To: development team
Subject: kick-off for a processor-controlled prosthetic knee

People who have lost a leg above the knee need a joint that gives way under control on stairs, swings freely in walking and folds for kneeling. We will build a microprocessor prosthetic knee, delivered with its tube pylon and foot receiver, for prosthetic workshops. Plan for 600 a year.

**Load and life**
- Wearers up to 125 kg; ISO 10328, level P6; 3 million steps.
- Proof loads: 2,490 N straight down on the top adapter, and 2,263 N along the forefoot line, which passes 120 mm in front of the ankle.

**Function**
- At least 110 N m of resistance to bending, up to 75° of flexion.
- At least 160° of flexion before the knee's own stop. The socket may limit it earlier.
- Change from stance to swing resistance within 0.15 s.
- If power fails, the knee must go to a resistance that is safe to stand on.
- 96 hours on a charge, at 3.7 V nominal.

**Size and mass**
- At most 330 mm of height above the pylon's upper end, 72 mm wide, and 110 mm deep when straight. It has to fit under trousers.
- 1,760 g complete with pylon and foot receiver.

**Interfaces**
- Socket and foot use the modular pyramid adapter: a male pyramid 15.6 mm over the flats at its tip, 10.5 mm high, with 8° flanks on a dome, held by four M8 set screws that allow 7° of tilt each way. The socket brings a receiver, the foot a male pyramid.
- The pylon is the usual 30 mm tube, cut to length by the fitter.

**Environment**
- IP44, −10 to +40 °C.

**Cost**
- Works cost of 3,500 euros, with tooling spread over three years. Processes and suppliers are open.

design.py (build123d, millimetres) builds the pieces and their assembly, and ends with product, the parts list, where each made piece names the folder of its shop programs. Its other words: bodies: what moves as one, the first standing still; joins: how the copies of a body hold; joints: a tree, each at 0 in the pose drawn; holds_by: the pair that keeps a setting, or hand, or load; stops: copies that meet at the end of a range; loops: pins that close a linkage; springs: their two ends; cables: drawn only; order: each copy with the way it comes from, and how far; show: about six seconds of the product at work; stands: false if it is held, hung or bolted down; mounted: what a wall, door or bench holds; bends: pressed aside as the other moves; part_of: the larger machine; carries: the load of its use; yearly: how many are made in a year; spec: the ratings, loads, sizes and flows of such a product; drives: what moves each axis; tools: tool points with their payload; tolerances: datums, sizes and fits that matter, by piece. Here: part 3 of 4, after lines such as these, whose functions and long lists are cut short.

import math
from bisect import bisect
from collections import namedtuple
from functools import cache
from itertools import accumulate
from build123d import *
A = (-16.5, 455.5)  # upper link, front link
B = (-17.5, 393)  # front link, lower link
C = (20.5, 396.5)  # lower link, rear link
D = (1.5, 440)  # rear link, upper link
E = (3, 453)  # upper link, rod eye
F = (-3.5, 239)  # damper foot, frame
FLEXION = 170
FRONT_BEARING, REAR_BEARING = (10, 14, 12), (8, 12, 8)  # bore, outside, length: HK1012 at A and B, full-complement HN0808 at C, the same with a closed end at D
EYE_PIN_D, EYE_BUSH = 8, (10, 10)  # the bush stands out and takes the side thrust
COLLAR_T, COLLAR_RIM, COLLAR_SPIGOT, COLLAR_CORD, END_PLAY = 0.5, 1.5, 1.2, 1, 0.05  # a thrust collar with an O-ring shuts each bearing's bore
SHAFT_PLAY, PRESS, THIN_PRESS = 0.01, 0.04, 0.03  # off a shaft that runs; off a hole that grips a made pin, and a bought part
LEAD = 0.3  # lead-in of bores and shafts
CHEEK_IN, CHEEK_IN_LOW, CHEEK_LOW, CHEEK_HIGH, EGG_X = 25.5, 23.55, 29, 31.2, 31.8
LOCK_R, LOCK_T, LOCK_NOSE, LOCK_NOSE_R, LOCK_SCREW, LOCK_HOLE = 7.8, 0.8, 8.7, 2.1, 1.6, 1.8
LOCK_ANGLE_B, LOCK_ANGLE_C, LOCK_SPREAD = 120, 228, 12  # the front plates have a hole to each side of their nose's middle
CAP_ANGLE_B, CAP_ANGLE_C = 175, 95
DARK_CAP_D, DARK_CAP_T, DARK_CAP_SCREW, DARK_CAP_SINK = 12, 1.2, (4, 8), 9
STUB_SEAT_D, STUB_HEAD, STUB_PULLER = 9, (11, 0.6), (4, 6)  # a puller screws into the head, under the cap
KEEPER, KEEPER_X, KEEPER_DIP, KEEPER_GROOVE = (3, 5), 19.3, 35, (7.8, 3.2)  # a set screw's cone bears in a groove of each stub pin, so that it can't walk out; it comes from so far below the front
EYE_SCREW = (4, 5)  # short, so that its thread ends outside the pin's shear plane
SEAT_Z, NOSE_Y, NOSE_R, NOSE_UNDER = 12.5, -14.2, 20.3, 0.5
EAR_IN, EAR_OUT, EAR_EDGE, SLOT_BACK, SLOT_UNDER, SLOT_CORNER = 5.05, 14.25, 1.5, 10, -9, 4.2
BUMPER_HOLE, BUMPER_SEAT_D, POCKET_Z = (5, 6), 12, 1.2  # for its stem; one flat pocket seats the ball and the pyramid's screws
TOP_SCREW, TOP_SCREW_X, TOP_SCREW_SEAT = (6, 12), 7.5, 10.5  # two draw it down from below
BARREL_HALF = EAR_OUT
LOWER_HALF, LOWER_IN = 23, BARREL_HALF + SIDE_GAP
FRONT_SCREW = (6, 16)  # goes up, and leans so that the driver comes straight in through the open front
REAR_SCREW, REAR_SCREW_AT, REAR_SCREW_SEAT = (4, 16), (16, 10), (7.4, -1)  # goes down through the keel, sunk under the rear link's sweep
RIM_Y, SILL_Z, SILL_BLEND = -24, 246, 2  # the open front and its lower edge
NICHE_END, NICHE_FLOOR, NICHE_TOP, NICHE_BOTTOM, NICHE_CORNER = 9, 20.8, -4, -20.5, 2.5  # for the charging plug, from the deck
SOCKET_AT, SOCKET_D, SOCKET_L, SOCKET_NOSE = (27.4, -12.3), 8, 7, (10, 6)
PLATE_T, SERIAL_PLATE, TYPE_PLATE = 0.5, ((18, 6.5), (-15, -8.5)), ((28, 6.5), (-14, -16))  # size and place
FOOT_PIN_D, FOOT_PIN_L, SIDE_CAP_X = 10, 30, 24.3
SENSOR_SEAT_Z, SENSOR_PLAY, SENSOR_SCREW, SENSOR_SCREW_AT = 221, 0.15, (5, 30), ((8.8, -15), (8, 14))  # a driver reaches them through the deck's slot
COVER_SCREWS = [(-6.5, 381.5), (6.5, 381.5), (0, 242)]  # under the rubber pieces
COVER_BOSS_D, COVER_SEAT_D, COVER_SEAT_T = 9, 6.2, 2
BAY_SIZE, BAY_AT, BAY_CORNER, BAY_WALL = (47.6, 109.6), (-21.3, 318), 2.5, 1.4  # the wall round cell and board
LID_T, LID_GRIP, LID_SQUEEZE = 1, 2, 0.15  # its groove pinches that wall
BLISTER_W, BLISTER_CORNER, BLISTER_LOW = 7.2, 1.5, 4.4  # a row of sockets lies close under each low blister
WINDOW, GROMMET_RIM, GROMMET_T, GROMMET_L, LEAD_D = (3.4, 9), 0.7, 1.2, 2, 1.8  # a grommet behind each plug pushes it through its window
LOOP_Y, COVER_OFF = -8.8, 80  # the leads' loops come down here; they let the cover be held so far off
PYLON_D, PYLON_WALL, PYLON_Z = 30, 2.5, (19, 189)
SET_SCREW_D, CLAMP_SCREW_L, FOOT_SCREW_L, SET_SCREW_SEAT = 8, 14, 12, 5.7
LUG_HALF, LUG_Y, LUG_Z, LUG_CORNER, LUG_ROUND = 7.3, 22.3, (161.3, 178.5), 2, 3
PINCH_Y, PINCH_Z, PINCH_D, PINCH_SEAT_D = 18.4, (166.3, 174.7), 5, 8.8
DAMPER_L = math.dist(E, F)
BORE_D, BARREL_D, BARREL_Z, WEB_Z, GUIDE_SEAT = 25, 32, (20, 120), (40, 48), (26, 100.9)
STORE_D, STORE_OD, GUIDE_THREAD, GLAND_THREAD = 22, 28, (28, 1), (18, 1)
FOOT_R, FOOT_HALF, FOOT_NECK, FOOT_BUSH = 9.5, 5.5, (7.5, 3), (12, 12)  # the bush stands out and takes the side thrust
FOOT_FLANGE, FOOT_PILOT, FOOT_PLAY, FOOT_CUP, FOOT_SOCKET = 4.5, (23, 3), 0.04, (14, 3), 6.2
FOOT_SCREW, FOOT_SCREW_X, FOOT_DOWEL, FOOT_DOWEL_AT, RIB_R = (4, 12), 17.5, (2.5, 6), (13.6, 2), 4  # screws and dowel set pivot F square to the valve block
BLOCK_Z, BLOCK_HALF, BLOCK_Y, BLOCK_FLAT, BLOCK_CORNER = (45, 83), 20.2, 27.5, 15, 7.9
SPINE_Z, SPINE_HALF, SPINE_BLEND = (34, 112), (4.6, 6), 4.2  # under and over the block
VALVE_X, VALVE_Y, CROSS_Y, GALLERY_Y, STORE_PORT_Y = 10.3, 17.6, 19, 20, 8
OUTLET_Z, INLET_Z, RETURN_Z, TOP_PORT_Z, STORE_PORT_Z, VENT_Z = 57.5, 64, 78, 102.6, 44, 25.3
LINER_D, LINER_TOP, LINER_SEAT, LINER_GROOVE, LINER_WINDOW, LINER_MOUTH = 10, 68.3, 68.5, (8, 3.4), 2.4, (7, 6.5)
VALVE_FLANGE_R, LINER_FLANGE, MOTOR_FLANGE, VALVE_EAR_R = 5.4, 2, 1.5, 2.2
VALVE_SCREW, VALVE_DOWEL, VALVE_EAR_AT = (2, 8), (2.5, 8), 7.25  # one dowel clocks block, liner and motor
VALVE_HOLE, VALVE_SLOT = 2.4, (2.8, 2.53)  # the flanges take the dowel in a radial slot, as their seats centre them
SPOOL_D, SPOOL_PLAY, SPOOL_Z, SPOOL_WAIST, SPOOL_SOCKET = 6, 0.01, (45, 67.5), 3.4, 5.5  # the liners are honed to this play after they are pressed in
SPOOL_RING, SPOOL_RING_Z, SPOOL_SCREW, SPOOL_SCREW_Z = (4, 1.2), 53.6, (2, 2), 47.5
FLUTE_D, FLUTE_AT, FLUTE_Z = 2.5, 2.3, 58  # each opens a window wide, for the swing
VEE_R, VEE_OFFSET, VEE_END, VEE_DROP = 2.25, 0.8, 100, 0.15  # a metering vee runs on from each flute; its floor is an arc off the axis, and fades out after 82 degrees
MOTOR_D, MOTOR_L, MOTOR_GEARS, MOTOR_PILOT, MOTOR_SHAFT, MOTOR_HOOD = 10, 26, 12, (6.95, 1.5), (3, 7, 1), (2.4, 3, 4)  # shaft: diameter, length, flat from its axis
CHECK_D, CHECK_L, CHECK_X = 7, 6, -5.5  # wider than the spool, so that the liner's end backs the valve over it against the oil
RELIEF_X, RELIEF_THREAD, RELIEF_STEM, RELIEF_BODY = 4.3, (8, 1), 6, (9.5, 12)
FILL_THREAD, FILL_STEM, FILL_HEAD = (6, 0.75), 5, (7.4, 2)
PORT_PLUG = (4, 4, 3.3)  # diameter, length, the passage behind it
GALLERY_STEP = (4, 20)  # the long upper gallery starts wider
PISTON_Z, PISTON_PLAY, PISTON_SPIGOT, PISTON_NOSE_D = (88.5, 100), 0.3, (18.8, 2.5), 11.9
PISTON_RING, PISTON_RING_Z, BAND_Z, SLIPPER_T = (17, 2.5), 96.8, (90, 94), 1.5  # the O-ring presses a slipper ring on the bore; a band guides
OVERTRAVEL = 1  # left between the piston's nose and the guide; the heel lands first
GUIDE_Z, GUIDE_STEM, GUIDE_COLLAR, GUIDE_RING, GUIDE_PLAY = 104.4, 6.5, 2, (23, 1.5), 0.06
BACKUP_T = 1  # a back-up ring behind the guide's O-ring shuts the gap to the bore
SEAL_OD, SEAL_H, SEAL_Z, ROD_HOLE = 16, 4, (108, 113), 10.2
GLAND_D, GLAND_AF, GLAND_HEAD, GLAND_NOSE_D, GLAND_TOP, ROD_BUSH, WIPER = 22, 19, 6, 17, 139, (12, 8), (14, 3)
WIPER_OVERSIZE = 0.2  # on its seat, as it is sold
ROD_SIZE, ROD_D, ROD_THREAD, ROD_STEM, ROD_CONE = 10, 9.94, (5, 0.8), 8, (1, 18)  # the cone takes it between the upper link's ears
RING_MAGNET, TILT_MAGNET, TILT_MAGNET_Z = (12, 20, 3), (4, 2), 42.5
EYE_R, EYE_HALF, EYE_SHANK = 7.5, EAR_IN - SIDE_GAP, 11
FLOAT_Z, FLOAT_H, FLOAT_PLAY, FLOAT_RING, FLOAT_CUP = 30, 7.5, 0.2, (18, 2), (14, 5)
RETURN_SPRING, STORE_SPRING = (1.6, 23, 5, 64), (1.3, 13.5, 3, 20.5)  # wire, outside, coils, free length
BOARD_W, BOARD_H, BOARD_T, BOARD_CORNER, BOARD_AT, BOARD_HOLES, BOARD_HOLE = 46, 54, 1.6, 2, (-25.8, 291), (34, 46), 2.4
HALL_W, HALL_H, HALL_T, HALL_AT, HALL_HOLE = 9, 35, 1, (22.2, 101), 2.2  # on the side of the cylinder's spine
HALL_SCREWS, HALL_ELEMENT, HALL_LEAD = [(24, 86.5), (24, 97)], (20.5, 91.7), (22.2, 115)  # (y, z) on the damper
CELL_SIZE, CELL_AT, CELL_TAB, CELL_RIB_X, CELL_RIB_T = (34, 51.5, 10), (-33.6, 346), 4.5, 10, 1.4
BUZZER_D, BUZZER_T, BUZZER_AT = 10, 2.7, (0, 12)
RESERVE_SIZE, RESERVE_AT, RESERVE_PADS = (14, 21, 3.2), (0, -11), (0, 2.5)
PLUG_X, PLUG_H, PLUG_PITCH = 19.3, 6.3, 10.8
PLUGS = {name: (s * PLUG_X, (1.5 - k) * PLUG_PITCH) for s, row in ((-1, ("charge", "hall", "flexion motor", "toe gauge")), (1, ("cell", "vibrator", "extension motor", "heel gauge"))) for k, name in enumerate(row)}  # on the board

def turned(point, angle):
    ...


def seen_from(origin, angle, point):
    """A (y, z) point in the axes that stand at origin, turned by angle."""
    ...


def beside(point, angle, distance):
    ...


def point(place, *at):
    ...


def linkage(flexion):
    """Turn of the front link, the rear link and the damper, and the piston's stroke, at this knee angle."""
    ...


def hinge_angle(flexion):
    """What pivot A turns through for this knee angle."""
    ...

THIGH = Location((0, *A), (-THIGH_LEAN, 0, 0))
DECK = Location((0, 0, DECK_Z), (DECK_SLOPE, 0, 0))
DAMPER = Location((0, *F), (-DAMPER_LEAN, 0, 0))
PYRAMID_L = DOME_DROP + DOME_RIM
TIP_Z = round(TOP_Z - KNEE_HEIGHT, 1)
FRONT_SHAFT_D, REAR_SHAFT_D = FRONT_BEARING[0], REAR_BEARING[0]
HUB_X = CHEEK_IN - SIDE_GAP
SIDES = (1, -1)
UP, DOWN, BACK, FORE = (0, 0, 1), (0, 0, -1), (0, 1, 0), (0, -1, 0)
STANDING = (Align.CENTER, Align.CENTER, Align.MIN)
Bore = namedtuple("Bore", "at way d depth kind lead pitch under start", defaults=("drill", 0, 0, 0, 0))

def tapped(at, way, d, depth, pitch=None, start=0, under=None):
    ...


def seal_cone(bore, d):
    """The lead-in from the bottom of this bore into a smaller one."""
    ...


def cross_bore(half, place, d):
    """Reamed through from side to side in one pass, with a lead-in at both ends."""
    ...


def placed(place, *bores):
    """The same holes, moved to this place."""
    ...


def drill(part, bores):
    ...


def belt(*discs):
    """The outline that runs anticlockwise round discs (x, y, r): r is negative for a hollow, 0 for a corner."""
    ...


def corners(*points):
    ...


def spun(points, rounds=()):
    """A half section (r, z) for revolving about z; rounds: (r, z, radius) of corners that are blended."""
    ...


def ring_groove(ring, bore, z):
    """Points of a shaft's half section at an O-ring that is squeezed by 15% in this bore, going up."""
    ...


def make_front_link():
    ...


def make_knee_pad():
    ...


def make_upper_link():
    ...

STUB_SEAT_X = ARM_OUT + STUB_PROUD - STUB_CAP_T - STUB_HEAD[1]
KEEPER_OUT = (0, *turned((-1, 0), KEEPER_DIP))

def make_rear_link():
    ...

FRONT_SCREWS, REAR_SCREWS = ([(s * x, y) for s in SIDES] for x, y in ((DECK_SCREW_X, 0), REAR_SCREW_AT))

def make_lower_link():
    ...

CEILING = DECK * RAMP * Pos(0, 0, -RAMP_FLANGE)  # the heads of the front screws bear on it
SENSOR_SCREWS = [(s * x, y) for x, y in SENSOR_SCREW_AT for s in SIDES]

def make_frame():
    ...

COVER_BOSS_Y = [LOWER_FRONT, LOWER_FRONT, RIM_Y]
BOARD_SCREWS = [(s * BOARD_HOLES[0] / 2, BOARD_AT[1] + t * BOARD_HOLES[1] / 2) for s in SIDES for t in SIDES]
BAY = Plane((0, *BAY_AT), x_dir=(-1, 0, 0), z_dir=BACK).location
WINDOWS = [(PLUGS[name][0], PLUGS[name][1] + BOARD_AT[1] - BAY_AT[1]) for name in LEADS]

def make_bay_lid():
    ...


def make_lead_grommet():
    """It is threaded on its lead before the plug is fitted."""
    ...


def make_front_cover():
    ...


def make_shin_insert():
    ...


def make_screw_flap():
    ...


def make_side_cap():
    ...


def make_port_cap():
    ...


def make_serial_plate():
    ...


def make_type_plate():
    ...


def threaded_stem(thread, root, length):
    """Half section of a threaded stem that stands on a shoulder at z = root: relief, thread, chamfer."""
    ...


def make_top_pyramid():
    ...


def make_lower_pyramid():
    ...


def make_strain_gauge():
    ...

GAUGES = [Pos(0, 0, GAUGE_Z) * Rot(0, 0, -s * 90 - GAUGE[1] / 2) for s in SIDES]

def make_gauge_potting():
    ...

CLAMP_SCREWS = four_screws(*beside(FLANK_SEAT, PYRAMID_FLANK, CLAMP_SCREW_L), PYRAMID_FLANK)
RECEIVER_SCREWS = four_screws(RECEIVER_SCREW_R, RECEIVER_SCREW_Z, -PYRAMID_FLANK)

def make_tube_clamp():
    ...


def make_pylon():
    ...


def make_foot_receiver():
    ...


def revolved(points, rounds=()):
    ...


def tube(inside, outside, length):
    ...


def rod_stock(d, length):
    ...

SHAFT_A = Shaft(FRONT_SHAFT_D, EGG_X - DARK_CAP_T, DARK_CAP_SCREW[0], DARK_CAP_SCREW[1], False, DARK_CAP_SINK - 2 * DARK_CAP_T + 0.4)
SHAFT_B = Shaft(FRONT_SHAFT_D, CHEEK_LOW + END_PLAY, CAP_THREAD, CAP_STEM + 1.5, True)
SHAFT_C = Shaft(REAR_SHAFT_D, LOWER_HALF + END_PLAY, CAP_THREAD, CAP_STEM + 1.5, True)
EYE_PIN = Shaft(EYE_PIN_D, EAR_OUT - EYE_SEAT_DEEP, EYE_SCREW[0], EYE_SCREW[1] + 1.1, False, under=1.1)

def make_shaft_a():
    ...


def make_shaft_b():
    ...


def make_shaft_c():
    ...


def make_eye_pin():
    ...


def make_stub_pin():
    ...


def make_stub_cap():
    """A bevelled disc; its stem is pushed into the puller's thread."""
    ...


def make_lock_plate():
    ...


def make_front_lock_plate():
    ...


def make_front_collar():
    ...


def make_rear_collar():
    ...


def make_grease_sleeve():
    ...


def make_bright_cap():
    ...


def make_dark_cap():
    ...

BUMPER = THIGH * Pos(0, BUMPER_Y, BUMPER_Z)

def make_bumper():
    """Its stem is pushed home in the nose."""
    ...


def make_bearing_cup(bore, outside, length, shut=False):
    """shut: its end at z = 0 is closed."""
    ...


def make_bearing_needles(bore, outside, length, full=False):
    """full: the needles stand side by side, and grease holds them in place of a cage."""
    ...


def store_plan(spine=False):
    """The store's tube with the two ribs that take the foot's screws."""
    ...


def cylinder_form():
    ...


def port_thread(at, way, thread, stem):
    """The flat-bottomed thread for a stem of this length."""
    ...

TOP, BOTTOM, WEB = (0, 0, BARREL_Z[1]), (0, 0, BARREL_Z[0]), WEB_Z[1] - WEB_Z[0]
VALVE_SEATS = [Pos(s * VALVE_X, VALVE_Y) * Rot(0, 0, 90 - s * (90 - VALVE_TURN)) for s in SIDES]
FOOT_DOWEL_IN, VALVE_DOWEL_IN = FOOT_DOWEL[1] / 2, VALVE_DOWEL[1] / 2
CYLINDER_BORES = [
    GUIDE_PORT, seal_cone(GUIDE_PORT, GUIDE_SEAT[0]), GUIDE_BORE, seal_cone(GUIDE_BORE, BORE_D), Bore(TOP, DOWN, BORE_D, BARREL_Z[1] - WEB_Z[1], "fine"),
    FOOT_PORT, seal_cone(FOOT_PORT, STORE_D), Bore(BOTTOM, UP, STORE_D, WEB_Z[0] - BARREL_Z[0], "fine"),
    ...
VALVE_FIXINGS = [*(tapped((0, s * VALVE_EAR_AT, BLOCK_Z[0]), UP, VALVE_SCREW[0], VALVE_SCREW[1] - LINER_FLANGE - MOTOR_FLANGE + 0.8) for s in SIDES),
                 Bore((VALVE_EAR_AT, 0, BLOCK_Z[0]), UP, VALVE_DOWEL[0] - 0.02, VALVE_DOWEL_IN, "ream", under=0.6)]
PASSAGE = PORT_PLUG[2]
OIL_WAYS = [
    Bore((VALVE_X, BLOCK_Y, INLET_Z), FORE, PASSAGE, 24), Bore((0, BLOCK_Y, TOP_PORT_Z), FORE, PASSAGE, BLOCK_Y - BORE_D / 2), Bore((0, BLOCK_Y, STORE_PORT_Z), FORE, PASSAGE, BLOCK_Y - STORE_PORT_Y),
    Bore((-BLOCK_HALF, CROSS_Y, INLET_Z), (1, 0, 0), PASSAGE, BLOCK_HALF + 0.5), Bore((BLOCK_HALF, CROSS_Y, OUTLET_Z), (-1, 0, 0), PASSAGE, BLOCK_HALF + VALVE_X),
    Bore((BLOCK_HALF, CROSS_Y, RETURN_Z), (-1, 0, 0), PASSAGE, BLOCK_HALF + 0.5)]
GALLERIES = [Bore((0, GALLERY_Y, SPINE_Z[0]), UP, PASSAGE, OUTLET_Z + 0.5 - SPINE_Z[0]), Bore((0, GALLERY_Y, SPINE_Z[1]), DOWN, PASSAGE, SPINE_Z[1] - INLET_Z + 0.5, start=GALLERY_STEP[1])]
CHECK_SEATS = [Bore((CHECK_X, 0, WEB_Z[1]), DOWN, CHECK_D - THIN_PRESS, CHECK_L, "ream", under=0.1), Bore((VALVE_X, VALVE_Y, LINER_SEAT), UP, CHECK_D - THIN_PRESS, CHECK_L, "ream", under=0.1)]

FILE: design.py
CYLINDER_JIG_BORES = [
    *OIL_WAYS, *(way._replace(d=PORT_PLUG[0], depth=PORT_PLUG[1], kind="ream", under=0.1) for way in OIL_WAYS),
    Bore(GALLERIES[1].at, DOWN, *GALLERY_STEP), *GALLERIES, *(port_thread(way.at, way.way, FILL_THREAD, FILL_STEM)._replace(kind="tap") for way in GALLERIES),
    *(Bore(seat.at, seat.way, PASSAGE, depth) for seat, depth in zip(CHECK_SEATS, (WEB + 0.3, RETURN_Z + 0.5 - LINER_SEAT))), *CHECK_SEATS, *(bore for seat in VALVE_SEATS for bore in placed(seat, *VALVE_FIXINGS)),
    Bore((0, STORE_PORT_Y, WEB_Z[0]), UP, 4, STORE_PORT_Z + 0.5 - WEB_Z[0]), Bore((0, -STORE_OD / 2, VENT_Z), BACK, 1.5, 3.5),
    Bore((0, -STORE_OD / 2, TILT_MAGNET_Z), BACK, TILT_MAGNET[0] + 0.1, TILT_MAGNET[1]), *(tapped((SPINE_HALF[1], *at), (-1, 0, 0), 2, 3.6, under=0.6) for at in HALL_SCREWS)]


def make_cylinder():
    return drill(cylinder_form(), CYLINDER_BORES + CYLINDER_JIG_BORES)


FOOT_END, FOOT_SHOULDER, FOOT_PILOT_R = BARREL_Z[0] + FOOT_PILOT[1], BARREL_Z[0] - FOOT_FLANGE, (FOOT_PILOT[0] - FOOT_PLAY) / 2
FOOT_TOP = [(FOOT_PILOT_R - LEAD, FOOT_END), (FOOT_PILOT_R, FOOT_END - LEAD), (FOOT_PILOT_R, BARREL_Z[0])]
FOOT_BORES = [
    Bore((FOOT_HALF, 0, 0), (-1, 0, 0), FOOT_BUSH[0], 2 * FOOT_HALF, "ream", LEAD), Bore((0, 0, FOOT_END), DOWN, *FOOT_CUP, "flat"),
    *(Bore((s * FOOT_SCREW_X, 0, BARREL_Z[0]), DOWN, FOOT_SCREW[0] + 0.3, FOOT_FLANGE + 0.3) for s in SIDES), Bore((*FOOT_DOWEL_AT, BARREL_Z[0]), DOWN, FOOT_DOWEL[0] + 0.03, FOOT_FLANGE, "ream")]


def foot_eye_section():
    """A ball on a neck, up to the flange."""
    neck, blend = FOOT_NECK
    z = math.sqrt((FOOT_R + blend) ** 2 - (neck + blend) ** 2) + 0.01
    outline = belt((0, 0, FOOT_R), (neck + blend, z, -blend), (neck + blend, FOOT_SHOULDER - blend, -blend), (STORE_OD / 2, FOOT_SHOULDER, 0), (STORE_OD / 2, BARREL_Z[0], 0), (-1, BARREL_Z[0], 0))
    return Plane.XZ * (outline & corners((0, -20), (20, -20), (20, 30), (0, 30))).face()


def make_damper_foot():
    with BuildPart() as foot:
        revolve(foot_eye_section(), Axis.Z)
        with Locations(*[(s * (FOOT_HALF + 5), 0, FOOT_SHOULDER - 20) for s in SIDES]):
            Box(10, 30, 40, mode=Mode.SUBTRACT)
        extrude(Pos(0, 0, FOOT_SHOULDER) * store_plan(), FOOT_FLANGE, dir=UP)
        revolve(spun([(0, FOOT_END), *FOOT_TOP, (0, BARREL_Z[0])]), Axis.Z)
    return drill(foot.part, FOOT_BORES)


def square_groove(r, root, low, high):
    return [(r, low), (root, low), (root, high), (r, high)]


def grooved(r, ring, bore, z):
    (root, low), (_, high) = ring_groove(ring, bore, z)
    return square_groove(r, root, low, high)


FLOAT_R, FLOAT_RING_Z = (STORE_D - FLOAT_PLAY) / 2, FLOAT_Z + 5
FLOAT_SECTION = [(0, FLOAT_Z + FLOAT_CUP[1]), (FLOAT_CUP[0] / 2, FLOAT_Z + FLOAT_CUP[1]), (FLOAT_CUP[0] / 2, FLOAT_Z), (FLOAT_R - LEAD, FLOAT_Z), (FLOAT_R, FLOAT_Z + LEAD), *grooved(FLOAT_R, FLOAT_RING, STORE_D, FLOAT_RING_Z),
                 (FLOAT_R, FLOAT_Z + FLOAT_H - LEAD), (FLOAT_R - LEAD, FLOAT_Z + FLOAT_H), (0, FLOAT_Z + FLOAT_H)]


def make_store_piston():
    return revolved(FLOAT_SECTION)


PISTON_R, SPIGOT_Z, NOSE_Z, SLIPPER_BORE = (BORE_D - PISTON_PLAY) / 2, PISTON_Z[0] - PISTON_SPIGOT[1], GUIDE_Z - OVERTRAVEL, BORE_D - 2 * SLIPPER_T
BAND_GROOVE, SEAL_GROOVE = square_groove(PISTON_R, SLIPPER_BORE / 2, BAND_Z[0] - 0.1, BAND_Z[1] + 0.1), grooved(PISTON_R, PISTON_RING, SLIPPER_BORE, PISTON_RING_Z)
SLIPPER_W = SEAL_GROOVE[-1][1] - SEAL_GROOVE[0][1] - 0.2
PISTON_SECTION = [(0, SPIGOT_Z), (PISTON_SPIGOT[0] / 2 - 1, SPIGOT_Z), (PISTON_SPIGOT[0] / 2, SPIGOT_Z + 1), (PISTON_SPIGOT[0] / 2, PISTON_Z[0]), (PISTON_R - LEAD, PISTON_Z[0]), (PISTON_R, PISTON_Z[0] + LEAD),
                  *BAND_GROOVE, *SEAL_GROOVE, (PISTON_R, PISTON_Z[1] - LEAD), (PISTON_R - LEAD, PISTON_Z[1]),
                  (PISTON_NOSE_D / 2, PISTON_Z[1]), (PISTON_NOSE_D / 2, NOSE_Z - LEAD), (PISTON_NOSE_D / 2 - LEAD, NOSE_Z), (0, NOSE_Z)]
PISTON_BORE = port_thread((0, 0, NOSE_Z), DOWN, ROD_THREAD, ROD_STEM)._replace(kind="tap")


def make_piston():
    return drill(revolved(PISTON_SECTION), [PISTON_BORE])


GUIDE_R, GUIDE_TOP, GUIDE_RING_Z, GUIDE_RELIEF = (GUIDE_SEAT[0] - GUIDE_PLAY) / 2, BARREL_Z[1] + GUIDE_COLLAR, GUIDE_Z + 2.4, GUIDE_THREAD[0] / 2 - 0.7
(BACKUP_R, GUIDE_GROOVE_Z), (_, BACKUP_Z) = ring_groove(GUIDE_RING, GUIDE_SEAT[0], GUIDE_RING_Z)
GUIDE_SECTION = [(0, GUIDE_Z), (GUIDE_R - 0.5, GUIDE_Z), (GUIDE_R, GUIDE_Z + 0.5), *square_groove(GUIDE_R, BACKUP_R, GUIDE_GROOVE_Z, BACKUP_Z + BACKUP_T), (GUIDE_R, BARREL_Z[1] - GUIDE_STEM - 1),
                 (GUIDE_THREAD[0] / 2, BARREL_Z[1] - GUIDE_STEM), (GUIDE_THREAD[0] / 2, BARREL_Z[1] - 2), (GUIDE_RELIEF, BARREL_Z[1] - 2), (GUIDE_RELIEF, BARREL_Z[1]),
                 (BARREL_D / 2, BARREL_Z[1]), (BARREL_D / 2, GUIDE_TOP - 0.8), (BARREL_D / 2 - 0.8, GUIDE_TOP), (0, GUIDE_TOP)]
GLAND_STEM = GUIDE_TOP - SEAL_Z[1] - 3.1
GLAND_PORT = port_thread((0, 0, GUIDE_TOP), DOWN, GLAND_THREAD, GLAND_STEM)
GUIDE_BORES = [GLAND_PORT, seal_cone(GLAND_PORT, SEAL_OD), Bore((0, 0, GUIDE_TOP), DOWN, SEAL_OD, GUIDE_TOP - SEAL_Z[0], "fine"), Bore((0, 0, GUIDE_TOP), DOWN, ROD_HOLE, GUIDE_TOP - GUIDE_Z + 0.3)]
GUIDE_KEY_BORES = [Bore((0, s * 11.2, GUIDE_TOP), DOWN, 2.5, 3) for s in SIDES]


def make_rod_guide():
    return drill(revolved(GUIDE_SECTION), GUIDE_BORES + GUIDE_KEY_BORES)


GLAND_FOOT, GLAND_RELIEF, GLAND_NECK = GLAND_THREAD[0] / 2 - 0.6, GLAND_THREAD[0] / 2 - 0.7, GUIDE_TOP + GLAND_HEAD
GLAND_SECTION = [(0, SEAL_Z[1]), (GLAND_FOOT, SEAL_Z[1]), (GLAND_FOOT, GUIDE_TOP - GLAND_STEM - 0.6), (GLAND_THREAD[0] / 2, GUIDE_TOP - GLAND_STEM), (GLAND_THREAD[0] / 2, GUIDE_TOP - 2), (GLAND_RELIEF, GUIDE_TOP - 2), (GLAND_RELIEF, GUIDE_TOP),
                 (GLAND_D / 2, GUIDE_TOP), (GLAND_D / 2, GLAND_NECK), (GLAND_NOSE_D / 2, GLAND_NECK), (GLAND_NOSE_D / 2, GLAND_TOP - LEAD), (GLAND_NOSE_D / 2 - LEAD, GLAND_TOP), (0, GLAND_TOP)]
WIPER_Z = GLAND_TOP - WIPER[1]
BUSH_Z = WIPER_Z - ROD_BUSH[1]
GLAND_INSIDE = [(WIPER[0] / 2 + LEAD, GLAND_TOP), (WIPER[0] / 2, GLAND_TOP - LEAD), (WIPER[0] / 2, WIPER_Z), (ROD_BUSH[0] / 2 + LEAD, WIPER_Z), (ROD_BUSH[0] / 2, WIPER_Z - LEAD), (ROD_BUSH[0] / 2, BUSH_Z), (ROD_HOLE / 2, BUSH_Z), (ROD_HOLE / 2, SEAL_Z[1])]


def make_seal_gland():
    with BuildPart() as gland:
        revolve(spun([*GLAND_SECTION[1:-1], *GLAND_INSIDE]), Axis.Z)
        with Locations(*[(0, s * (GLAND_AF / 2 + 5), GUIDE_TOP) for s in SIDES]):
            Box(30, 10, 30, align=STANDING, mode=Mode.SUBTRACT)
    return gland.part


# Piston and eye are screwed up to the rod's shoulders. The seal goes on over the cone, and meets no thread.
ROD_FOOT, ROD_TOP = NOSE_Z, round(DAMPER_L - EYE_SHANK, 1)
ROD_STUD = [(r, -z) for r, z in threaded_stem(ROD_THREAD, 0, ROD_STEM)]
ROD_SECTION = [(0, ROD_FOOT - ROD_STEM), *((r, ROD_FOOT + z) for r, z in ROD_STUD[::-1]), (ROD_D / 2, ROD_FOOT), (ROD_D / 2, ROD_TOP - ROD_CONE[1]), (ROD_D / 2 - ROD_CONE[0], ROD_TOP), (0, ROD_TOP)]
ROD_BORE = port_thread((0, 0, ROD_TOP), DOWN, ROD_THREAD, ROD_STEM)._replace(kind="tap")


def make_piston_rod():
    return drill(revolved(ROD_SECTION), [ROD_BORE])

def rod_eye_section():
    """A ball on a tapered shank, with a stud."""
    r, blend = EYE_HALF - 0.1, 4
    z = -math.sqrt((EYE_R + blend) ** 2 - (r + blend) ** 2) - 0.01
    stud = [(x, z - EYE_SHANK, 0) for x, z in ROD_STUD[::-1]]
    outline = belt((-1, -EYE_SHANK - ROD_STEM, 0), *stud, (ROD_SIZE / 2 - ROD_CONE[0], -EYE_SHANK, 0), (r + blend, z, -blend), (0, 0, EYE_R))
    return Plane.XZ * (outline & corners((0, -30), (20, -30), (20, 20), (0, 20))).face()


EYE_BORES = [*cross_bore(EYE_HALF, (0, 0), EYE_BUSH[0])]


def make_rod_eye():
    with BuildPart() as eye:
        revolve(rod_eye_section(), Axis.Z)
        with Locations(*[(s * (EYE_HALF + 5), 0, 0) for s in SIDES]):
            Box(10, 20, 20, mode=Mode.SUBTRACT)
    return drill(eye.part, EYE_BORES)


def at_port(r, root, z):
    return square_groove(r, root, z - LINER_GROOVE[1] / 2, z + LINER_GROOVE[1] / 2)


LINER_GROOVES = [at_port(LINER_D / 2, LINER_GROOVE[0] / 2, z) for z in (OUTLET_Z, INLET_Z)]
LINER_SECTION = [(0, BLOCK_Z[0]), (LINER_D / 2, BLOCK_Z[0]), *LINER_GROOVES[0], *LINER_GROOVES[1], (LINER_D / 2, LINER_TOP - LEAD), (LINER_D / 2 - LEAD, LINER_TOP), (0, LINER_TOP)]
LINER_LANDS = ((BLOCK_Z[0] + OUTLET_Z) / 2, (OUTLET_Z + INLET_Z) / 2, (INLET_Z + LINER_TOP) / 2)
MOTOR_Z = BLOCK_Z[0] - LINER_FLANGE
MOTOR_PORT = Bore((0, 0, MOTOR_Z), UP, *LINER_MOUTH, "fine", LEAD)
LINER_BORES = [MOTOR_PORT, seal_cone(MOTOR_PORT, SPOOL_D), Bore((0, 0, MOTOR_Z), UP, SPOOL_D, LINER_TOP - MOTOR_Z, "ream")]
LINER_WINDOWS = [Bore((LINER_D / 2, 0, z), (-1, 0, 0), LINER_WINDOW, LINER_D) for z in (OUTLET_Z, INLET_Z)]


def valve_flange():
    """Two ears for the screws and one for the dowel; liner and motor share it."""
    return belt((VALVE_EAR_AT, 0, VALVE_EAR_R), (0, VALVE_EAR_AT, VALVE_EAR_R), (0, 0, VALVE_FLANGE_R), (0, -VALVE_EAR_AT, VALVE_EAR_R))


def flange_bores(z, thick):
    return [Bore((0, s * VALVE_EAR_AT, z), UP, VALVE_HOLE, thick + 0.3) for s in SIDES]


def dowel_slot():
    with BuildSketch() as slot:
        with Locations((VALVE_EAR_AT, 0)):
            SlotOverall(*VALVE_SLOT)
    return slot.face()


def make_valve_liner():
    """Each groove feeds two windows that face each other."""
    with BuildPart() as liner:
        revolve(spun(LINER_SECTION), Axis.Z)
        extrude(Pos(0, 0, MOTOR_Z) * valve_flange(), LINER_FLANGE, dir=UP)
        extrude(Pos(0, 0, MOTOR_Z) * dowel_slot(), LINER_FLANGE, dir=UP, mode=Mode.SUBTRACT)
    return drill(liner.part, LINER_BORES + LINER_WINDOWS + flange_bores(MOTOR_Z, LINER_FLANGE))


SPOOL_R, VEE_Z = (SPOOL_D - SPOOL_PLAY) / 2, INLET_Z - VEE_DROP
SPOOL_GROOVES = [grooved(SPOOL_R, SPOOL_RING, SPOOL_D, SPOOL_RING_Z), at_port(SPOOL_R, SPOOL_WAIST / 2, OUTLET_Z)]
SPOOL_SECTION = [(0, SPOOL_Z[0]), (SPOOL_R - LEAD, SPOOL_Z[0]), (SPOOL_R, SPOOL_Z[0] + LEAD), *SPOOL_GROOVES[0], *SPOOL_GROOVES[1], (SPOOL_R, SPOOL_Z[1] - LEAD), (SPOOL_R - LEAD, SPOOL_Z[1]), (0, SPOOL_Z[1])]
SPOOL_BORES = [Bore((0, 0, SPOOL_Z[0]), UP, MOTOR_SHAFT[0] + 0.01, SPOOL_SOCKET, "ream", under=0.6), tapped((SPOOL_D / 2, 0, SPOOL_SCREW_Z), (-1, 0, 0), SPOOL_SCREW[0], SPOOL_D / 2, under=0)]


def make_throttle_spool():
    """Flutes and vees pass both inlet windows at once, so the oil pushes it neither sideways nor along: its tip sees the store's pressure.
    The flutes leave the windows at 46 degrees, and the vees shut at 105; a knee that yields at 60 degrees a second resists 20 N m at 71, and 100 N m at 80."""
    with BuildPart() as vee:
        revolve(spun([(VEE_R, VEE_Z), (VEE_R + 2, VEE_Z), (VEE_R + 2, VEE_Z + 2)]), Axis.Z, VEE_END)
    with BuildPart() as spool:
        revolve(spun(SPOOL_SECTION), Axis.Z)
        with BuildSketch(Plane.XY.offset(FLUTE_Z)):
            with PolarLocations(FLUTE_AT, 2):
                Circle(FLUTE_D / 2)
        extrude(amount=SPOOL_Z[1] - FLUTE_Z, mode=Mode.SUBTRACT)
        with PolarLocations(VEE_OFFSET, 2, VEE_END):
            add(Rot(0, 0, -VEE_END) * vee.part, mode=Mode.SUBTRACT)
    return drill(spool.part, SPOOL_BORES)


def make_valve_motor():
    """Its lead leaves through the hood, under the dowel's ear."""
    r, pilot_r, hole, (out, wide, high) = MOTOR_D / 2, MOTOR_PILOT[0] / 2, MOTOR_SHAFT[0] / 2 + 0.03, MOTOR_HOOD
    with BuildPart() as motor:
        extrude(valve_flange(), MOTOR_FLANGE, dir=DOWN)
        extrude(dowel_slot(), MOTOR_FLANGE, dir=DOWN, mode=Mode.SUBTRACT)
        revolve(spun([(0, -MOTOR_L), (2, -MOTOR_L), (2, 1 - MOTOR_L), (r, 1 - MOTOR_L), (r, -MOTOR_GEARS - 0.4), (r - 0.3, -MOTOR_GEARS - 0.2), (r, -MOTOR_GEARS), (r, 0), (pilot_r, 0), (pilot_r, MOTOR_PILOT[1]), (0, MOTOR_PILOT[1])]), Axis.Z)
        with Locations((r, 0, 1 - MOTOR_L)):
            Box(2 * out, wide, high, align=STANDING)
        with Locations((0, 0, -3)):
            Cylinder(hole, 10, align=STANDING, mode=Mode.SUBTRACT)
    return drill(motor.part, flange_bores(-MOTOR_FLANGE, MOTOR_FLANGE))


def make_valve_motor_shaft():
    d, length, flat = MOTOR_SHAFT
    with BuildPart() as shaft:
        with Locations((0, 0, -2.95)):
            Cylinder(d / 2, length + 2.95, align=STANDING)
        with Locations((flat + 1, 0, SPOOL_Z[0] - MOTOR_Z)):
            Box(2, d, length, align=STANDING, mode=Mode.SUBTRACT)
    return shaft.part


def make_check_valve():
    """A cartridge with its seat at the bottom; oil passes upward only."""
    r, seat = CHECK_D / 2, PASSAGE / 2
    return revolved([(seat, 0), (r - 0.2, 0), (r, 0.3), (r, CHECK_L - 0.3), (r - 0.2, CHECK_L), (r - 0.6, CHECK_L), (r - 0.6, 2), (seat, 1.2)])


def make_relief_valve():
    """A cartridge that screws into the web; oil passes downward only."""
    (d, length), r = RELIEF_BODY, RELIEF_THREAD[0] / 2
    with BuildPart() as valve:
        revolve(spun([(1.5, -RELIEF_STEM), (r - 0.5, -RELIEF_STEM), (r, 0.5 - RELIEF_STEM), (r, 0), (d / 2, 0), (d / 2, length - 0.5), (d / 2 - 0.5, length), (1, length), (1, length - 5), (1.5, length - 5)]), Axis.Z)
        with BuildSketch(Plane.XY.offset(length)):
            RegularPolygon(2, 6, major_radius=False)
        extrude(amount=-3, mode=Mode.SUBTRACT)
    return valve.part


def make_fill_valve():
    """A ball on a spring shuts it when the filling nozzle is drawn out."""
    d, high = FILL_HEAD
    return screw(FILL_THREAD[0], FILL_STEM, [(d / 2, 0), (d / 2, high - LEAD), (d / 2 - LEAD, high), (0, high)], 3, 2.5)


def make_expander(d, length, passage):
    """A sleeve that a ball, driven in, swells into its hole."""
    r = (d + THIN_PRESS) / 2
    return revolved([(0, -length), (passage / 2, -length), (r, 0.35 - length), (r, 0), (r - 0.5, 0), (r - 0.5, -0.8), (0, -0.3)])


def make_rod_seal():
    r, w = ROD_SIZE / 2, (SEAL_OD - ROD_SIZE) / 2
    return revolved([(r + w / 2, 0.55 * SEAL_H), (r + 0.3 * w, SEAL_H), (r + 0.12 * w, SEAL_H), (r - 0.1, 0.82 * SEAL_H), (r + 0.05 * w, 0.4 * SEAL_H), (r + 0.05 * w, 0),
                     (r + 0.95 * w, 0), (r + 0.95 * w, 0.4 * SEAL_H), (r + w + 0.1, 0.82 * SEAL_H), (r + 0.88 * w, SEAL_H), (r + 0.7 * w, SEAL_H)])


def make_wiper():
    r, d, high = ROD_SIZE / 2, WIPER[0] + WIPER_OVERSIZE, WIPER[1]
    return revolved([(r + 0.3, 0), (d / 2, 0), (d / 2, high), (r + 1, high), (r + 0.2, high + 1), (r - 0.1, high + 1), (r + 0.3, high - 1)])


def make_split_ring(bore, outside, length):
    with BuildPart() as ring:
        add(tube(bore, outside, length))
        with Locations(Location((0, -bore / 2, length / 2), (0, 60, 0))):
            Box(0.05, bore, 4 * length, mode=Mode.SUBTRACT)
    return ring.part


def make_o_ring(bore, cord):
    with BuildPart() as ring:
        Torus((bore + cord) / 2, cord / 2)
    return ring.part


RETURN_FITTED, STORE_SEAT = PISTON_Z[0] - WEB_Z[1], FOOT_END - FOOT_CUP[1]
STORE_FITTED = FLOAT_Z + FLOAT_CUP[1] - STORE_SEAT


def make_return_spring():
    return tube(RETURN_SPRING[1] - 2 * RETURN_SPRING[0], RETURN_SPRING[1], RETURN_FITTED)


def make_store_spring():
    return tube(STORE_SPRING[1] - 2 * STORE_SPRING[0], STORE_SPRING[1], STORE_FITTED)


# ================================================================ electronics
def board(width, height, thick, corner, holes, d):
    with BuildPart() as part:
        with BuildSketch():
            RectangleRounded(width, height, corner)
            with Locations(*holes):
                Circle(d / 2, mode=Mode.SUBTRACT)
        extrude(amount=thick)
    return part.part


MAIN_BOARD_HOLES = [(x, z - BOARD_AT[1]) for x, z in BOARD_SCREWS]
HALL_BOARD_HOLES = [seen_from(HALL_AT, 0, at) for at in HALL_SCREWS]


def make_main_board():
    return board(BOARD_W, BOARD_H, BOARD_T, BOARD_CORNER, MAIN_BOARD_HOLES, BOARD_HOLE)


def make_hall_board():
    return board(HALL_W, HALL_H, HALL_T, 1, HALL_BOARD_HOLES, HALL_HOLE)


def make_cell():
    width, length, thick = CELL_SIZE
    with BuildPart() as cell:
        with Locations((0, CELL_TAB / 2, 0)):
            Box(width, length - CELL_TAB, thick, align=STANDING)
        fillet(cell.edges().filter_by(Axis.Y), 3)
        with Locations((0, (CELL_TAB - length) / 2, thick / 2)):
            Box(width - 1.5, CELL_TAB, 3.6)  # protection board and thermistor, under tape
    return cell.part


def make_reserve_capacitor():
    with BuildPart() as capacitor:
        Box(*RESERVE_SIZE, align=STANDING)
        fillet(capacitor.edges().filter_by(Axis.Z), 1)
    return capacitor.part


def make_charging_socket():
    r, (nose, length) = SOCKET_D / 2, SOCKET_NOSE
    return revolved([(0, -SOCKET_L), (r - 1, -SOCKET_L), (r - 1, 1.5 - SOCKET_L), (r, 1.5 - SOCKET_L), (r, 0), (nose / 2 + 0.6, 0), (nose / 2 + 0.6, 1.2), (nose / 2, 1.2), (nose / 2, length), (3.6, length), (3.6, 1.5), (0, 1.5)])


# ================================================================ standard screws, plain at the major diameter
def screw(d, length, head, key, socket):
    """head: its half section above z = 0; key, socket: size and depth of the hexagon."""
    tip = 0.12 * d
    with BuildPart() as part:
        revolve(spun([(0, -length), (d / 2 - tip, -length), (d / 2, tip - length), (d / 2, 0), *head]), Axis.Z)
        with BuildSketch(Plane.XY.offset(head[-1][1])):
            RegularPolygon(key / 2, 6, major_radius=False)
        extrude(amount=-socket, mode=Mode.SUBTRACT)
    return part.part


def make_cap_screw(d, length):  # ISO 4762
    r, key = {1.6: (1.5, 1.5), 2: (1.9, 1.5), 4: (3.5, 3), 5: (4.25, 4), 6: (5, 5)}[d]
    return screw(d, length, [(r, 0), (r, 0.9 * d), (r - 0.08 * d, d), (0, d)], key, 0.55 * d)


def make_button_screw(d, length):  # ISO 7380
    r, high, key = 0.95 * d, 0.55 * d, {3: 2, 5: 3}[d]
    return screw(d, length, [(r, 0), (r, 0.15 * high), (0.91 * r, 0.4 * high), (0.7 * r, 0.75 * high), (0.42 * r, high), (0, high)], key, 0.6 * high)


def make_flanged_screw(d, length):  # ISO 7380-2
    r, high = 0.87 * d, 0.55 * d
    return screw(d, length, [(1.175 * d, 0), (1.175 * d, 0.15 * d), (r, 0.2 * d), (0.74 * r, 0.78 * high), (0.46 * r, high), (0, high)], 0.625 * d, 0.6 * high)


def make_sunk_screw(d, length):  # ISO 10642; its top is at z = 0
    high = 0.62 * d
    with BuildPart() as part:
        with Locations((0, 0, -high)):
            add(screw(d, length - high, [(1.12 * d, high), (0, high)], 0.625 * d, 0.4 * d))
    return part.part


def make_set_screw(d, length):  # ISO 4026
    return screw(d, length, [(0, 0)], d / 2, 0.39 * length)


def make_cone_screw(d, length):  # ISO 4027
    tip = d / 8
    with BuildPart() as part:
        revolve(spun([(0, -length), (tip, -length), (d / 2, d / 2 - tip - length), (d / 2, 0), (0, 0)]), Axis.Z)
        with BuildSketch():
            RegularPolygon(d / 4, 6, major_radius=False)
        extrude(amount=-2, mode=Mode.SUBTRACT)
    return part.part


def make_tapping_screw():  # 2.2 x 6.5
    with BuildPart() as part:
        revolve(spun([(0, -6.5), (0.2, -6.5), (1.1, -4.74), (1.1, 0), (2.1, 0), (2.1, 1.06), (1.4, 1.83), (0, 1.83)]), Axis.Z)
        with Locations((0, 0, 1.83)):
            Box(2.2, 0.5, 2, mode=Mode.SUBTRACT)
            Box(0.5, 2.2, 2, mode=Mode.SUBTRACT)
    return part.part


def make_pin(d, length):  # ISO 8734 and ISO 2338
    r, cone = d / 2, 0.12 * d
    return revolved([(0, 0), (r - cone / 3, 0), (r, cone), (r, length - cone), (r - cone / 3, length), (0, length)])


# ================================================================ assembly
def facing(at, way):
    """A place whose z points along way."""
    return Plane(at, z_dir=way).location


def on_pivot(pivot, x, s=1, angle=0):
    """A place on a pivot, x from the middle on side s, with z pointing outward and x at angle to the rear."""
    return Plane((s * x, *pivot), x_dir=(0, *turned((1, 0), angle)), z_dir=(s, 0, 0)).location


def against(way):
    return tuple(-v for v in way)


FLIP = Rot(180, 0, 0)
BOARD = Plane((0, *BOARD_AT), x_dir=(-1, 0, 0), z_dir=BACK).location
HALL = DAMPER * Plane((SPINE_HALF[1], *HALL_AT), x_dir=BACK, z_dir=(1, 0, 0)).location
VALVES = [DAMPER * seat for seat in VALVE_SEATS]
FRONT_MOUTHS, REAR_MOUTHS = ([on_pivot(pivot, x, s) for pivot, x in ends for s in SIDES] for ends in (((A, HUB_X), (B, LOWER_HALF)), ((C, BARREL_HALF), (D, EAR_OUT))))
FRONT_BEARINGS, REAR_BEARINGS = ([mouth * Pos(0, 0, -COLLAR_SPIGOT - size[2]) for mouth in mouths] for mouths, size in ((FRONT_MOUTHS, FRONT_BEARING), (REAR_MOUTHS, REAR_BEARING)))
LOCKS = [on_pivot(pivot, x, s, angle) for pivot, x, angle in ((B, CHEEK_LOW, LOCK_ANGLE_B + LOCK_SPREAD), (C, LOWER_HALF, LOCK_ANGLE_C)) for s in SIDES]
STROKE = max(linkage(angle)[3] for angle in range(FLEXION))


def in_niche(x, z):
    return DECK * Pos(x, NICHE_FLOOR, z) * Rot(-90, 0, 0)


if __name__ == "__main__":
    front_cup, front_needles, front_collar, front_ring = make_bearing_cup(*FRONT_BEARING), make_bearing_needles(*FRONT_BEARING), make_front_collar(), make_o_ring(FRONT_SHAFT_D, COLLAR_CORD)
    rear_cup, rear_needles, rear_collar, rear_ring = make_bearing_cup(*REAR_BEARING), make_bearing_needles(*REAR_BEARING, full=True), make_rear_collar(), make_o_ring(REAR_SHAFT_D, COLLAR_CORD)
    stub_cup, stub_needles, stub_pin, stub_cap = make_bearing_cup(*REAR_BEARING, shut=True), make_bearing_needles(*REAR_BEARING, full=True), make_stub_pin(), make_stub_cap()
    front_lock_plate, rear_lock_plate, bright_cap, dark_cap, side_cap = make_front_lock_plate(), make_lock_plate(), make_bright_cap(), make_dark_cap(), make_side_cap()
    lock_screw, hall_screw, pinch_screw, board_screw = make_cap_screw(LOCK_SCREW, 3), make_cap_screw(2, 4), make_cap_screw(PINCH_D, 16), make_tapping_screw()
    button_screw, eye_screw, sunk_screw = make_button_screw(3, 8), make_flanged_screw(*EYE_SCREW), make_sunk_screw(*DARK_CAP_SCREW)
    clamp_screw, foot_screw = make_set_screw(SET_SCREW_D, CLAMP_SCREW_L), make_set_screw(SET_SCREW_D, FOOT_SCREW_L)
    top_screw, sensor_screw, front_screw, rear_screw = (make_cap_screw(*size) for size in (TOP_SCREW, SENSOR_SCREW, FRONT_SCREW, REAR_SCREW))
    port_plug, check_valve, fill_valve, gauge, grommet = make_expander(*PORT_PLUG), make_check_valve(), make_fill_valve(), make_strain_gauge(), make_lead_grommet()
    liner, spool, spool_ring, motor, motor_shaft = make_valve_liner(), make_throttle_spool(), make_o_ring(*SPOOL_RING), make_valve_motor(), make_valve_motor_shaft()
    valve_screw, valve_dowel, spool_screw, flange_screw, keeper = make_cap_screw(*VALVE_SCREW), make_pin(*VALVE_DOWEL), make_set_screw(*SPOOL_SCREW), make_cap_screw(*FOOT_SCREW), make_cone_screw(*KEEPER)
    assembly = Compound(children=[
        Location() * make_foot_receiver(),  # Foot receiver-1
        *[facing(at, against(way)) * foot_screw for at, way in RECEIVER_SCREWS],  # Receiver screw
        Pos(0, 0, PYLON_Z[0]) * make_pylon(),  # Pylon-1
        Location() * make_tube_clamp(),  # Tube clamp-1
        *[facing(at, against(way)) * clamp_screw for at, way in CLAMP_SCREWS],  # Clamp screw
        *[on_pivot((PINCH_Y, z), LUG_HALF, s) * pinch_screw for s, z in zip(SIDES, PINCH_Z)],  # Pinch screw
        Pos(0, 0, TIP_Z) * make_lower_pyramid(),  # Lower pyramid-1
        *[Pos(*at, SILL_Z) * sensor_screw for at in SENSOR_SCREWS],  # Sensor screw
        *[place * gauge for place in GAUGES],  # Strain gauge
        Location() * make_gauge_potting(),  # Gauge potting-1
        Location() * make_frame(),  # Frame-1
        on_pivot(F, -FOOT_PIN_L / 2) * make_pin(FOOT_PIN_D, FOOT_PIN_L),  # Foot pin-1
        *[on_pivot(F, SIDE_CAP_X, s) * side_cap for s in SIDES],  # Side cap
        DECK * on_pivot(SOCKET_AT, -NICHE_END, -1) * make_charging_socket(),  # Charging socket-1
        DECK * on_pivot(SOCKET_AT, 1.2 - NICHE_END, -1) * make_port_cap(),  # Port cap-1
        in_niche(*SERIAL_PLATE[1]) * make_serial_plate(),  # Serial plate-1
        in_niche(*TYPE_PLATE[1]) * make_type_plate(),  # Type plate-1
        *[CEILING * Pos(*at) * FLIP * front_screw for at in FRONT_SCREWS],  # Front deck screw
        *[DECK * Pos(*at, REAR_SCREW_SEAT[1]) * rear_screw for at in REAR_SCREWS],  # Rear deck screw
        DECK * make_lower_link(),  # Lower link-1
        Pos(0, *B) * make_front_link(),  # Front link-1
        Pos(0, *B) * make_knee_pad(),  # Knee pad-1
        Pos(0, *C) * make_rear_link(),  # Rear link-1
        THIGH * make_upper_link(),  # Upper link-1
        THIGH * Pos(0, NOSE_Y, SEAT_Z + PYRAMID_L) * FLIP * make_top_pyramid(),  # Top pyramid-1
        *[THIGH * Pos(s * TOP_SCREW_X, NOSE_Y, POCKET_Z) * FLIP * top_screw for s in SIDES],  # Pyramid screw
        BUMPER * make_bumper(),  # Extension bumper-1
        on_pivot(A, 0) * make_shaft_a(),  # Shaft A-1
        on_pivot(B, 0, 1, LOCK_ANGLE_B) * make_shaft_b(),  # Shaft B-1
        on_pivot(C, 0, 1, LOCK_ANGLE_C) * make_shaft_c(),  # Shaft C-1
        *[on_pivot(D, STUB_SEAT_X, s) * stub_pin for s in SIDES],  # Stub pin
        *[on_pivot(D, STUB_SEAT_X + STUB_HEAD[1], s) * stub_cap for s in SIDES],  # Stub cap
        *[facing((s * KEEPER_X, *beside(D, 180 + KEEPER_DIP, KEEPER_GROOVE[0] / 2 + 0.05 + KEEPER[1])), KEEPER_OUT) * keeper for s in SIDES],  # Stub screw
        on_pivot(E, 0) * make_eye_pin(),  # Eye pin-1
        *[place * front_cup for place in FRONT_BEARINGS],  # Pivot bearing cup
        *[place * front_needles for place in FRONT_BEARINGS],  # Pivot bearing needles
        *[place * rear_cup for place in REAR_BEARINGS[:2]],  # Rear bearing cup
        *[place * rear_needles for place in REAR_BEARINGS[:2]],  # Rear bearing needles
        *[place * stub_cup for place in REAR_BEARINGS[2:]],  # Stub bearing cup
        *[place * stub_needles for place in REAR_BEARINGS[2:]],  # Stub bearing needles
        *[mouth * front_collar for mouth in FRONT_MOUTHS],  # Front collar
        *[mouth * Pos(0, 0, -COLLAR_SPIGOT / 2) * front_ring for mouth in FRONT_MOUTHS],  # Front collar ring
        *[mouth * rear_collar for mouth in REAR_MOUTHS],  # Rear collar
        *[mouth * Pos(0, 0, -COLLAR_SPIGOT / 2) * rear_ring for mouth in REAR_MOUTHS],  # Rear collar ring
        on_pivot(E, -EYE_BUSH[1] / 2) * tube(EYE_PIN_D + 0.02, *EYE_BUSH),  # Eye bush-1
        on_pivot(C, 0) * make_grease_sleeve(),  # Grease sleeve-1
        *[on_pivot(B, CHEEK_LOW - LOCK_T, s, LOCK_ANGLE_B) * front_lock_plate for s in SIDES],  # Front lock plate
        *[on_pivot(C, LOWER_HALF - LOCK_T, s, LOCK_ANGLE_C) * rear_lock_plate for s in SIDES],  # Lock plate
        *[place * Pos(LOCK_NOSE, 0, 0) * lock_screw for place in LOCKS],  # Lock screw
        *[on_pivot(pivot, shaft.half, s, angle) * FLIP * bright_cap for pivot, shaft, angle in ((B, SHAFT_B, CAP_ANGLE_B), (C, SHAFT_C, CAP_ANGLE_C)) for s in SIDES],  # Bright cap
        *[on_pivot(A, SHAFT_A.half, s) * dark_cap for s in SIDES],  # Dark cap
        *[on_pivot(A, EGG_X - 0.02, s) * sunk_screw for s in SIDES],  # Cap screw
        *[on_pivot(E, EYE_PIN.half, s) * eye_screw for s in SIDES],  # Eye screw
        DAMPER * make_cylinder(),  # Cylinder-1
        DAMPER * make_damper_foot(),  # Damper foot-1
        *[DAMPER * Pos(s * FOOT_SCREW_X, 0, FOOT_SHOULDER) * FLIP * flange_screw for s in SIDES],  # Foot screw
        DAMPER * Pos(*FOOT_DOWEL_AT, BARREL_Z[0] + FOOT_DOWEL_IN - FOOT_DOWEL[1]) * make_pin(*FOOT_DOWEL),  # Foot dowel-1
        on_pivot(F, -FOOT_BUSH[1] / 2) * tube(FOOT_PIN_D + 0.03, *FOOT_BUSH),  # Foot bush-1
        DAMPER * make_store_piston(),  # Store piston-1
        DAMPER * Pos(0, 0, FLOAT_RING_Z) * make_o_ring(*FLOAT_RING),  # Store ring-1
        DAMPER * Pos(0, 0, STORE_SEAT) * make_store_spring(),  # Store spring-1
        DAMPER * Pos(0, 0, WEB_Z[1]) * make_return_spring(),  # Return spring-1
        DAMPER * make_piston(),  # Piston-1
        DAMPER * Pos(0, 0, PISTON_RING_Z) * make_o_ring(*PISTON_RING),  # Piston ring-1
        DAMPER * Pos(0, 0, PISTON_RING_Z - SLIPPER_W / 2) * make_split_ring(SLIPPER_BORE, BORE_D - 0.02, SLIPPER_W),  # Piston seal-1
        DAMPER * Pos(0, 0, BAND_Z[0]) * make_split_ring(SLIPPER_BORE, BORE_D - 0.08, BAND_Z[1] - BAND_Z[0]),  # Guide band-1
        DAMPER * Pos(0, 0, PISTON_Z[1]) * tube(*RING_MAGNET),  # Ring magnet-1
        DAMPER * make_piston_rod(),  # Piston rod-1
        DAMPER * Pos(0, 0, DAMPER_L) * make_rod_eye(),  # Rod eye-1
        DAMPER * make_rod_guide(),  # Rod guide-1
        DAMPER * Pos(0, 0, GUIDE_RING_Z) * make_o_ring(*GUIDE_RING),  # Guide ring-1
        DAMPER * Pos(0, 0, BACKUP_Z) * make_split_ring(2 * BACKUP_R, GUIDE_SEAT[0], BACKUP_T),  # Back-up ring-1
        DAMPER * Pos(0, 0, SEAL_Z[1]) * FLIP * make_rod_seal(),  # Rod seal-1
        DAMPER * make_seal_gland(),  # Seal gland-1
        DAMPER * Pos(0, 0, BUSH_Z) * tube(ROD_SIZE + 0.02, *ROD_BUSH),  # Rod bush-1
        DAMPER * Pos(0, 0, WIPER_Z) * make_wiper(),  # Rod wiper-1
        *[DAMPER * Pos(*at) * check_valve for at in ((CHECK_X, 0, WEB_Z[1] - CHECK_L), (VALVE_X, VALVE_Y, LINER_SEAT))],  # Check valve
        DAMPER * Pos(RELIEF_X, 0, WEB_Z[1]) * make_relief_valve(),  # Relief valve-1
        *[DAMPER * facing(way.at, against(way.way)) * port_plug for way in OIL_WAYS],  # Port plug
        *[DAMPER * facing(way.at, against(way.way)) * fill_valve for way in GALLERIES],  # Fill valve
        DAMPER * facing((0, -STORE_OD / 2, TILT_MAGNET_Z), BACK) * rod_stock(*TILT_MAGNET),  # Tilt magnet-1
        *[place * liner for place in VALVES],  # Valve liner
        *[place * spool for place in VALVES],  # Throttle spool
        *[place * Pos(0, 0, SPOOL_RING_Z) * spool_ring for place in VALVES],  # Spool ring

        *[place * facing((MOTOR_SHAFT[2] + SPOOL_SCREW[1], 0, SPOOL_SCREW_Z), (1, 0, 0)) * spool_screw for place in VALVES],  # Spool screw
        *[place * Pos(0, 0, MOTOR_Z) * motor for place in VALVES],  # Valve motor
        *[place * Pos(0, 0, MOTOR_Z) * motor_shaft for place in VALVES],  # Valve motor shaft
        *[place * Pos(0, s * VALVE_EAR_AT, MOTOR_Z - MOTOR_FLANGE) * FLIP * valve_screw for place in VALVES for s in SIDES],  # Valve screw
        *[place * Pos(VALVE_EAR_AT, 0, BLOCK_Z[0] + VALVE_DOWEL_IN - VALVE_DOWEL[1]) * valve_dowel for place in VALVES],  # Valve dowel
        HALL * make_hall_board(),  # Hall board-1
        *[HALL * Pos(x, y, HALL_T) * hall_screw for x, y in HALL_BOARD_HOLES],  # Hall screw
        Location() * make_front_cover(),  # Front cover-1
        Location() * make_shin_insert(),  # Shin insert-1
        Location() * make_screw_flap(),  # Screw flap-1
        *[facing((x, y - COVER_SEAT_T, z), FORE) * button_screw for (x, z), y in zip(COVER_SCREWS, COVER_BOSS_Y)],  # Cover screw
        BOARD * make_main_board(),  # Main board-1
        *[BOARD * Pos(x, y, BOARD_T) * board_screw for x, y in MAIN_BOARD_HOLES],  # Board screw
        BOARD * Pos(*BUZZER_AT, -BUZZER_T) * rod_stock(BUZZER_D, BUZZER_T),  # Vibrator-1
        BOARD * Pos(*RESERVE_AT, -RESERVE_SIZE[2]) * make_reserve_capacitor(),  # Reserve capacitor-1
        Plane((0, *CELL_AT), x_dir=(-1, 0, 0), z_dir=BACK).location * make_cell(),  # Cell-1
        BAY * make_bay_lid(),  # Bay lid-1
        *[BAY * Pos(*at, BLISTER_LOW + LID_T) * grommet for at in WINDOWS],  # Lead grommet
    ])


# ================================================================ product
def copies(name, *numbers):
    return [f"{name}-{n}" for n in numbers or (1,)]


def pair(name):
    return copies(name, 1, 2)


def made(name, material, finish, **more):
    return {name: {"folder": name.lower().replace(" ", "_"), "material": material, "finish": finish, **more}}


def bought(name, what, finish, material=None, grams=None, **more):
    return {name: {"bought": what, "finish": finish, **({"material": material, "grams": grams} if material else {}), **more}}


def male(thread, start, end):
    return {"male": True, "d": thread[0], "pitch": thread[1], "from": [0, 0, start], "to": [0, 0, end]}


def female(*bores):
    return [{"male": False, "d": b.d, "pitch": b.pitch, "from": list(b.at), "to": [p + w * b.depth for p, w in zip(b.at, b.way)]} for b in bores if "tap" in b.kind]


def put(names, way=None, travel=None, **more):
    return {"put": names if isinstance(names, list) else [names], **({"from": list(way), "travel": travel} if way else {}), **more}


def from_sides(name, first=1, travel=15):
    return [put(f"{name}-{first + k}", (s, 0, 0), travel) for k, s in enumerate(SIDES)]


def bearings(name, first, collar, number):
    """Into both ends of a bore: bearing, O-ring, collar."""
    return [put(names, (s, 0, 0), 16) for k, s in enumerate(SIDES) for names in ([f"{name} cup-{first + k}", f"{name} needles-{first + k}"], f"{collar} ring-{number + k}", f"{collar}-{number + k}")]


def collars(name, *numbers):
    return copies(name, *numbers) + copies(f"{name} ring", *numbers)


def group(name, *steps):
    return {"group": name, "steps": list(steps)}


def lead(d, finish, *stations):
    return {"d": d, "finish": finish, "through": [list(station) for station in stations]}


def plug(name, pin=0):
    x, y = PLUGS[name]
    return "shank", point(BOARD, x, y + pin, BOARD_T + PLUG_H), list(FORE)


def slack(name, x, y, turn):
    """A lead's last stretch, beside the damper: up at x, y, over at the height turn, down, and through its grommet, which seals it and takes its pull."""
    body, (px, _, z), way = plug(name)
    x, r, mouth = math.copysign(x, px), (y - LOOP_Y) / 2, BAY_AT[0] + BLISTER_LOW + LID_T + GROMMET_T + 0.3
    return (body, (x, y, turn - r), UP), (body, (x, y - r, turn), FORE), (body, (x, LOOP_Y, turn - r), DOWN), (body, (0.7 * px + 0.3 * x, LOOP_Y, z + 6), (0.07 * (px - x), 0, -1)), (body, (px, mouth, z), way), plug(name)


def bent(flexion):
    """The joints that follow from this knee angle."""
    return {"knee": round(max(hinge_angle(flexion), 0), 2), "oil store": round(max(linkage(flexion)[3], 0) * STORE_RATIO, 2)}


ALLOY, HARD, STAINLESS = "aluminium 7075-T6", "bearing steel 100Cr6", "stainless steel 303"
TOUGH, ROD_STEEL, BRONZE, ACETAL = "stainless steel 420", "alloy steel 42CrMo4", "phosphor bronze", "acetal (POM)"
BLACK, DARK, SATIN, RUBBER = "#2a292b paint", "#262628 anodised aluminium", "#a39c90 stainless steel", "#232527 rubber"
